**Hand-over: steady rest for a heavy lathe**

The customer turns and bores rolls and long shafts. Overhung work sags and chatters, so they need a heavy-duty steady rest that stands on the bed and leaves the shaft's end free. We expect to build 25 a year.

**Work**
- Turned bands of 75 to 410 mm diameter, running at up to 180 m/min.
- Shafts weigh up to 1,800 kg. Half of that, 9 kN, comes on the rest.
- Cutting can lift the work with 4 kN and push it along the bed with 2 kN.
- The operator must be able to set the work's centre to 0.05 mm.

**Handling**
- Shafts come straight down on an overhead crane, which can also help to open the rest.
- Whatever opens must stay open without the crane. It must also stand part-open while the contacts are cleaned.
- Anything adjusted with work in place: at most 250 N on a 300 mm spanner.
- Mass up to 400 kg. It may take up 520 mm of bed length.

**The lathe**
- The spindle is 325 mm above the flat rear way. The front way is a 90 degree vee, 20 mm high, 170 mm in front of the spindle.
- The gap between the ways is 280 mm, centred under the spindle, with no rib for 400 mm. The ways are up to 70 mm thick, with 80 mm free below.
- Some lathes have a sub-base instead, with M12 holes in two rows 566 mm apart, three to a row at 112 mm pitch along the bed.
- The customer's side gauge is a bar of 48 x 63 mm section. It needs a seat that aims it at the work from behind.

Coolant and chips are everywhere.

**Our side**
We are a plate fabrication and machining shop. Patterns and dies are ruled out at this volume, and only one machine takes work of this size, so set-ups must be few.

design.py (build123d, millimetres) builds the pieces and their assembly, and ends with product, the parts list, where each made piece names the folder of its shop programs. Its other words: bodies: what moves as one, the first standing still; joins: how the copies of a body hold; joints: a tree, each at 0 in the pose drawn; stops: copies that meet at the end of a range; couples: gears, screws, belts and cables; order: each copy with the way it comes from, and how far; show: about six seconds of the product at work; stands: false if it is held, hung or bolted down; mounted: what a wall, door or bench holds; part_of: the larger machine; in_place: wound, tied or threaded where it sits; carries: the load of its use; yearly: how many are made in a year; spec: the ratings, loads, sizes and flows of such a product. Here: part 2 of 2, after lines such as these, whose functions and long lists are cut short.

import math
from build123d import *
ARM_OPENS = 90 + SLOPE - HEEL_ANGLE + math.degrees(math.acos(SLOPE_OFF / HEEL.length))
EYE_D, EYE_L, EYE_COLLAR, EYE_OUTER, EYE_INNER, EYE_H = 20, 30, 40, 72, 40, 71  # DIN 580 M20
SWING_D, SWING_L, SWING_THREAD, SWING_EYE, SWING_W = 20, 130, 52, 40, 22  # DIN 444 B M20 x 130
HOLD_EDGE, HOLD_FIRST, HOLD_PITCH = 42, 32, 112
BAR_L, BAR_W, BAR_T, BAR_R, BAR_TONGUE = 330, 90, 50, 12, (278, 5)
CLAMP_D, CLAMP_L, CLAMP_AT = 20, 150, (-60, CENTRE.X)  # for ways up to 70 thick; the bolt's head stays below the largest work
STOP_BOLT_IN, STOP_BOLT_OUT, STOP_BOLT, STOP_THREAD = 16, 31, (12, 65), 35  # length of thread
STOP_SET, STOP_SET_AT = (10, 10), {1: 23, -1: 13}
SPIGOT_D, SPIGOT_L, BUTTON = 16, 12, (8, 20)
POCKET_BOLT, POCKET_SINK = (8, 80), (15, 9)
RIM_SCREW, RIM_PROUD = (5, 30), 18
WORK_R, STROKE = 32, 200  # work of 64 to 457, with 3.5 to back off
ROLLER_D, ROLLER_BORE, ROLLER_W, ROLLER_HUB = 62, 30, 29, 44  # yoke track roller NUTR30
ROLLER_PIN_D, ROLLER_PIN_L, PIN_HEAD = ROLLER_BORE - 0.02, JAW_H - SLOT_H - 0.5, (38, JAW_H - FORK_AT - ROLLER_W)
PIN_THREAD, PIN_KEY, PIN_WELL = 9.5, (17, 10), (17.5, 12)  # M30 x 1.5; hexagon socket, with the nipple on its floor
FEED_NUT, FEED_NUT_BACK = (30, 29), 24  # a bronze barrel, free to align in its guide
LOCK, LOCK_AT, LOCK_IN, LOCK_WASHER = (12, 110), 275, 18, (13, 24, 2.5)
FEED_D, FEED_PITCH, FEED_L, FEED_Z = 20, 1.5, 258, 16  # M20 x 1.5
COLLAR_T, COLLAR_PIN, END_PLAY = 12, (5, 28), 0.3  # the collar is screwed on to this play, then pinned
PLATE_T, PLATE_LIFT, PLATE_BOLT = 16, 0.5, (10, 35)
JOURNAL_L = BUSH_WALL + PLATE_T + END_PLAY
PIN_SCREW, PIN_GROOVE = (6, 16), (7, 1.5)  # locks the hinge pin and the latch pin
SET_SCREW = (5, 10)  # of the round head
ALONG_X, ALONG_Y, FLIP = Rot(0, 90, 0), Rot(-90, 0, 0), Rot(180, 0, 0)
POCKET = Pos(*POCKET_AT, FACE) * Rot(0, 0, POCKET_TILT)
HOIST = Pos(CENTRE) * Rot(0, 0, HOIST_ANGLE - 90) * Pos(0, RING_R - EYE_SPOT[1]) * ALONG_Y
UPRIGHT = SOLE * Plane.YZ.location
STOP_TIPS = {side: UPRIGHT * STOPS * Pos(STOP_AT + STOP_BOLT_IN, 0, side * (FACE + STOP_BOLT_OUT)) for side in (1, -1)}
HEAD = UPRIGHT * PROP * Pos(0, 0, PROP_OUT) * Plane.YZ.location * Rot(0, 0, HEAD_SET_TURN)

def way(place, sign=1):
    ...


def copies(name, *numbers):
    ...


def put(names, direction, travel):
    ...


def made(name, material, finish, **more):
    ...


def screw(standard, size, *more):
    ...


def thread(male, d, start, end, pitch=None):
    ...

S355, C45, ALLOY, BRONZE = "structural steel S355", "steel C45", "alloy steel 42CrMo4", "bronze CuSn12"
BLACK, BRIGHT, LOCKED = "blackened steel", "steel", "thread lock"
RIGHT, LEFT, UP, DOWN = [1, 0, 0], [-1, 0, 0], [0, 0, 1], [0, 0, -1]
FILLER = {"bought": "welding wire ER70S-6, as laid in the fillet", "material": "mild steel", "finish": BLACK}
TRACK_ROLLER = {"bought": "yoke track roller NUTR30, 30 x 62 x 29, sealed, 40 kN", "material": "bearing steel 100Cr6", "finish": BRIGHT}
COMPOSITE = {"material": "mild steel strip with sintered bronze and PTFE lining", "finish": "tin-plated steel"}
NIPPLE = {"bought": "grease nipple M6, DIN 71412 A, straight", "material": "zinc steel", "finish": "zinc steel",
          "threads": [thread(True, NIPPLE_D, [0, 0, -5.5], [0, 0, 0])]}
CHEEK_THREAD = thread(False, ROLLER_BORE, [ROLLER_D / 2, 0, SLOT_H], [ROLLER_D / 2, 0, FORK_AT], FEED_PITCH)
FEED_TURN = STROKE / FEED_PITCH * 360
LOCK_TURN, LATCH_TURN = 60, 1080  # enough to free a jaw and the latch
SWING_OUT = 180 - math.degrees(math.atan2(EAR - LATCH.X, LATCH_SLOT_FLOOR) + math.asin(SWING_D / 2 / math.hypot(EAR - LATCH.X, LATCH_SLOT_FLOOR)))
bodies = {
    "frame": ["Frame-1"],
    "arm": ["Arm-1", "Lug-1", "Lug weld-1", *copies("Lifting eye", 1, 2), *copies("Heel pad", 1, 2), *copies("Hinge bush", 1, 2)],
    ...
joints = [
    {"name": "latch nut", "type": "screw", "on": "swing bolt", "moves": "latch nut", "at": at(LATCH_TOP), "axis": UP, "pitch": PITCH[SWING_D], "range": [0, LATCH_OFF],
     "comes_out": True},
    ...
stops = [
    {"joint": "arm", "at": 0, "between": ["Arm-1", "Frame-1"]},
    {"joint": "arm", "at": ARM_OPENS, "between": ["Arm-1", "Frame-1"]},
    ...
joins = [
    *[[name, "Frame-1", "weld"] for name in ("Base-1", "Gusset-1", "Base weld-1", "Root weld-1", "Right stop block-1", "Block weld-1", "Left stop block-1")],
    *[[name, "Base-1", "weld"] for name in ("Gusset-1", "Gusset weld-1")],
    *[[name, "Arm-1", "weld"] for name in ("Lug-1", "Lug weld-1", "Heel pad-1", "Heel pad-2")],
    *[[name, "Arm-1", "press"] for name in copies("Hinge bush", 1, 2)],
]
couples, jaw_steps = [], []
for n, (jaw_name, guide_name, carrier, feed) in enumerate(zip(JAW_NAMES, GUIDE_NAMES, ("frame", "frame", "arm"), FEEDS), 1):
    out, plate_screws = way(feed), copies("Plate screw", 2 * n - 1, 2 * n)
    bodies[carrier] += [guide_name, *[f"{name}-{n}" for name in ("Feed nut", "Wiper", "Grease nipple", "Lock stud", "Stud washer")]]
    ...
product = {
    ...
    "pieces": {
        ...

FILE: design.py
        **made("Cross-bar", C45, BLACK, threads=[thread(False, CLAMP_D, [0, 0, 0], [0, 0, BAR_T])]),
        **made("Hinge pin", ALLOY, BRIGHT), **made("Latch pin", ALLOY, BRIGHT),
        **made("Roller pin", ALLOY, BRIGHT, threads=[thread(True, ROLLER_BORE, [0, 0, -ROLLER_PIN_L], [0, 0, PIN_THREAD - ROLLER_PIN_L], FEED_PITCH)]),
        **made("Lower jaw", C45, BRIGHT, threads=[CHEEK_THREAD]), **made("Top jaw", C45, BRIGHT, threads=[CHEEK_THREAD]), **made("End plate", C45, BRIGHT),
        **made("Thrust collar", C45, BLACK, threads=[thread(False, FEED_D, [0, 0, -COLLAR_T / 2], [0, 0, COLLAR_T / 2], FEED_PITCH)]),
        **made("Lower guide", ALLOY, BLACK), **made("Top guide", ALLOY, BLACK),
        **made("Feed nut", BRONZE, "bronze", threads=[thread(False, FEED_D, [0, -FEED_NUT[0] / 2, 0], [0, FEED_NUT[0] / 2, 0], FEED_PITCH)]),
        **made("Jaw screw", ALLOY, BLACK, threads=[thread(True, FEED_D, [0, 0, -JOURNAL_L - FEED_L], [0, 0, -JOURNAL_L], FEED_PITCH)]),
        **{f"{name} weld": FILLER for name in ("Gusset", "Base", "Root", "Block", "Lug")}, "Roller": TRACK_ROLLER, "Roller hub": TRACK_ROLLER,
        "Stop bolt": screw("ISO4017", STOP_BOLT), "Button screw": screw("ISO4017", BUTTON),
        "Stop set screw": screw("ISO4026", STOP_SET, "brass tip"), "Clamp bolt": screw("ISO4017", (CLAMP_D, CLAMP_L), "class 8.8"),
        "Set screw": screw("ISO4026", SET_SCREW, LOCKED), "Pin screw": screw("ISO4026", PIN_SCREW, LOCKED),
        "Lock stud": screw("ROD", LOCK, "class 8.8", LOCKED), "Plate screw": screw("ISO4762", PLATE_BOLT, LOCKED),
        "Pocket screw": screw("ISO4762", POCKET_BOLT), "Rim screw": {**screw("ISO4762", RIM_SCREW, LOCKED), "finish": BRIGHT},
        "Nut": {"bought": "ISO4032 M20"}, "Stud nut": {"bought": "ISO4032 M12"}, "Stud washer": {"bought": "ISO7089 M12"},
        "Washer": {"bought": "thick washer DIN 7349, 21 x 44 x 8", "material": "steel", "finish": "zinc steel"},
        "Wiper": {"bought": "felt ring 20 x 26 x 4, oiled", "material": "felt", "finish": "grey felt"},
        "Swing bolt": {"bought": "swing bolt DIN 444 B M20 x 130, class 8.8", "material": "steel", "finish": BLACK,
                       "threads": [thread(True, SWING_D, [0, SWING_L - SWING_THREAD, 0], [0, SWING_L, 0])]},
        "Lifting eye": {"bought": "eye bolt DIN580 M20, 1200 kg, steel C15E, zinc-plated", "material": "forged steel C15E", "finish": "zinc steel",
                        "threads": [thread(True, EYE_D, [0, 0, -EYE_L], [0, 0, 0])]},
        "Hinge bush": {"bought": "flanged composite bush 25 x 28 x 21.5, flange 35", **COMPOSITE},
        "Feed bush": {"bought": "flanged composite bush 20 x 23 x 16.5, flange 30", **COMPOSITE},
        "Collar pin": {"bought": "slotted spring pin ISO 8752 5 x 28, heavy duty, 17.54 kN", "material": "spring steel", "finish": "oiled spring steel"},
        "Grease nipple": NIPPLE, "Roller nipple": NIPPLE,
    },
    "bodies": bodies, "joins": joins, "joints": joints, "stops": stops, "couples": couples,
    "order": [
        {"put": ["Frame-1"]},
        put("Base-1", LEFT, 30), put("Base weld-1", UP, 20), put("Root weld-1", DOWN, 30),
        put("Gusset-1", UP, 30), {"put": ["Gusset weld-1"], "in_place": "poured"},
        put("Right stop block-1", RIGHT, 20), put("Block weld-1", RIGHT, 55), put("Left stop block-1", LEFT, 20),
        # Each weldment is stress-relieved, machined and blackened before anything is fitted to it.
        put(copies("Stop bolt", 1, 2), way(STOP_TIPS[1] * ALONG_Y, -1), 70),
        put(copies("Stop set screw", 1, 2), way(STOP_TIPS[1] * ALONG_X, -1), 15),
        put("Washer-1", UP, 20), put("Clamp bolt-1", UP, 160), put("Cross-bar-1", DOWN, 100),
        *jaw_steps[0], *jaw_steps[1],
        put("Side pocket-1", RIGHT, 90), put(copies("Pocket screw", 1, 2, 3, 4), RIGHT, 90),
        put(copies("Rim screw", 1, 2, 3, 4, 5), way(UPRIGHT * POCKET * ALONG_X, -1), 20),
        {"group": "arm", "steps": [
            {"put": ["Arm-1"]},
            put("Lug-1", RIGHT, 20), put("Lug weld-1", RIGHT, 75), put("Heel pad-1", RIGHT, 20), put("Heel pad-2", LEFT, 20),
            put("Hinge bush-1", RIGHT, 50), put("Hinge bush-2", LEFT, 50), put("Lifting eye-1", UP, 80), put("Lifting eye-2", way(UPRIGHT * HOIST), 40),
            put("Prop screw-1", way(HEAD), 110), put("Round head-1", way(HEAD, -1), 20),
            put("Button screw-1", way(HEAD, -1), 25), put("Set screw-1", way(HEAD * ALONG_X), 20),
            *jaw_steps[2]]},
        put("@arm", UP, 350), put("Hinge pin-1", LEFT, 125), put("Pin screw-1", UP, 25),
        put("Swing bolt-1", [0, 1, 0], 60), put("Latch pin-1", LEFT, 110), put("Pin screw-2", [0, 1, 0], 25),
        put("Washer-2", UP, 40), put("Nut-1", UP, 32),
    ],
    "show": [
        {"move": {**{f"lock {n}": LOCK_TURN for n in (1, 2, 3)}, "latch nut": LATCH_TURN}, "seconds": 0.5},
        {"move": {**{f"feed {n}": 0.6 * FEED_TURN for n in (1, 2, 3)}, "latch": SWING_OUT}, "seconds": 1.2},
        {"move": {"arm": ARM_OPENS}, "seconds": 1.2},
        {"move": {"arm": 0}, "seconds": 1.2},
        {"move": {**{f"feed {n}": 0 for n in (1, 2, 3)}, "latch": 0}, "seconds": 1.2},
        {"move": {**{f"lock {n}": 0 for n in (1, 2, 3)}, "latch nut": 0}, "seconds": 0.4},
        {"move": {f"roller {n}": 720 for n in (1, 2, 3)}, "seconds": 0.8, "steady": True},
    ],
    "carries": [{"on": copies("Roller", 1, 2), "newtons": 10000}],
    "spec": {
        "size": [460, 830, 839], "grams": 360000,
        "mates": [["Base-1", "90 degree vee way"], ["Base-1", f"holes {HOLD_PITCH}"], ["Side pocket-1", "M5"]],
        "work": [{"drive": f"feed {n}", "by": "arm", "out": f"jaw {n}", "travel": STROKE, "newtons": 10000} for n in (1, 2)],
        "loads": [{"on": "Roller-3", "newtons": 5000, "way": UP}, {"on": "Lifting eye-1", "newtons": 3600, "way": UP},
                  {"on": "Lifting eye-2", "newtons": 1000, "way": UP}],
    },
}
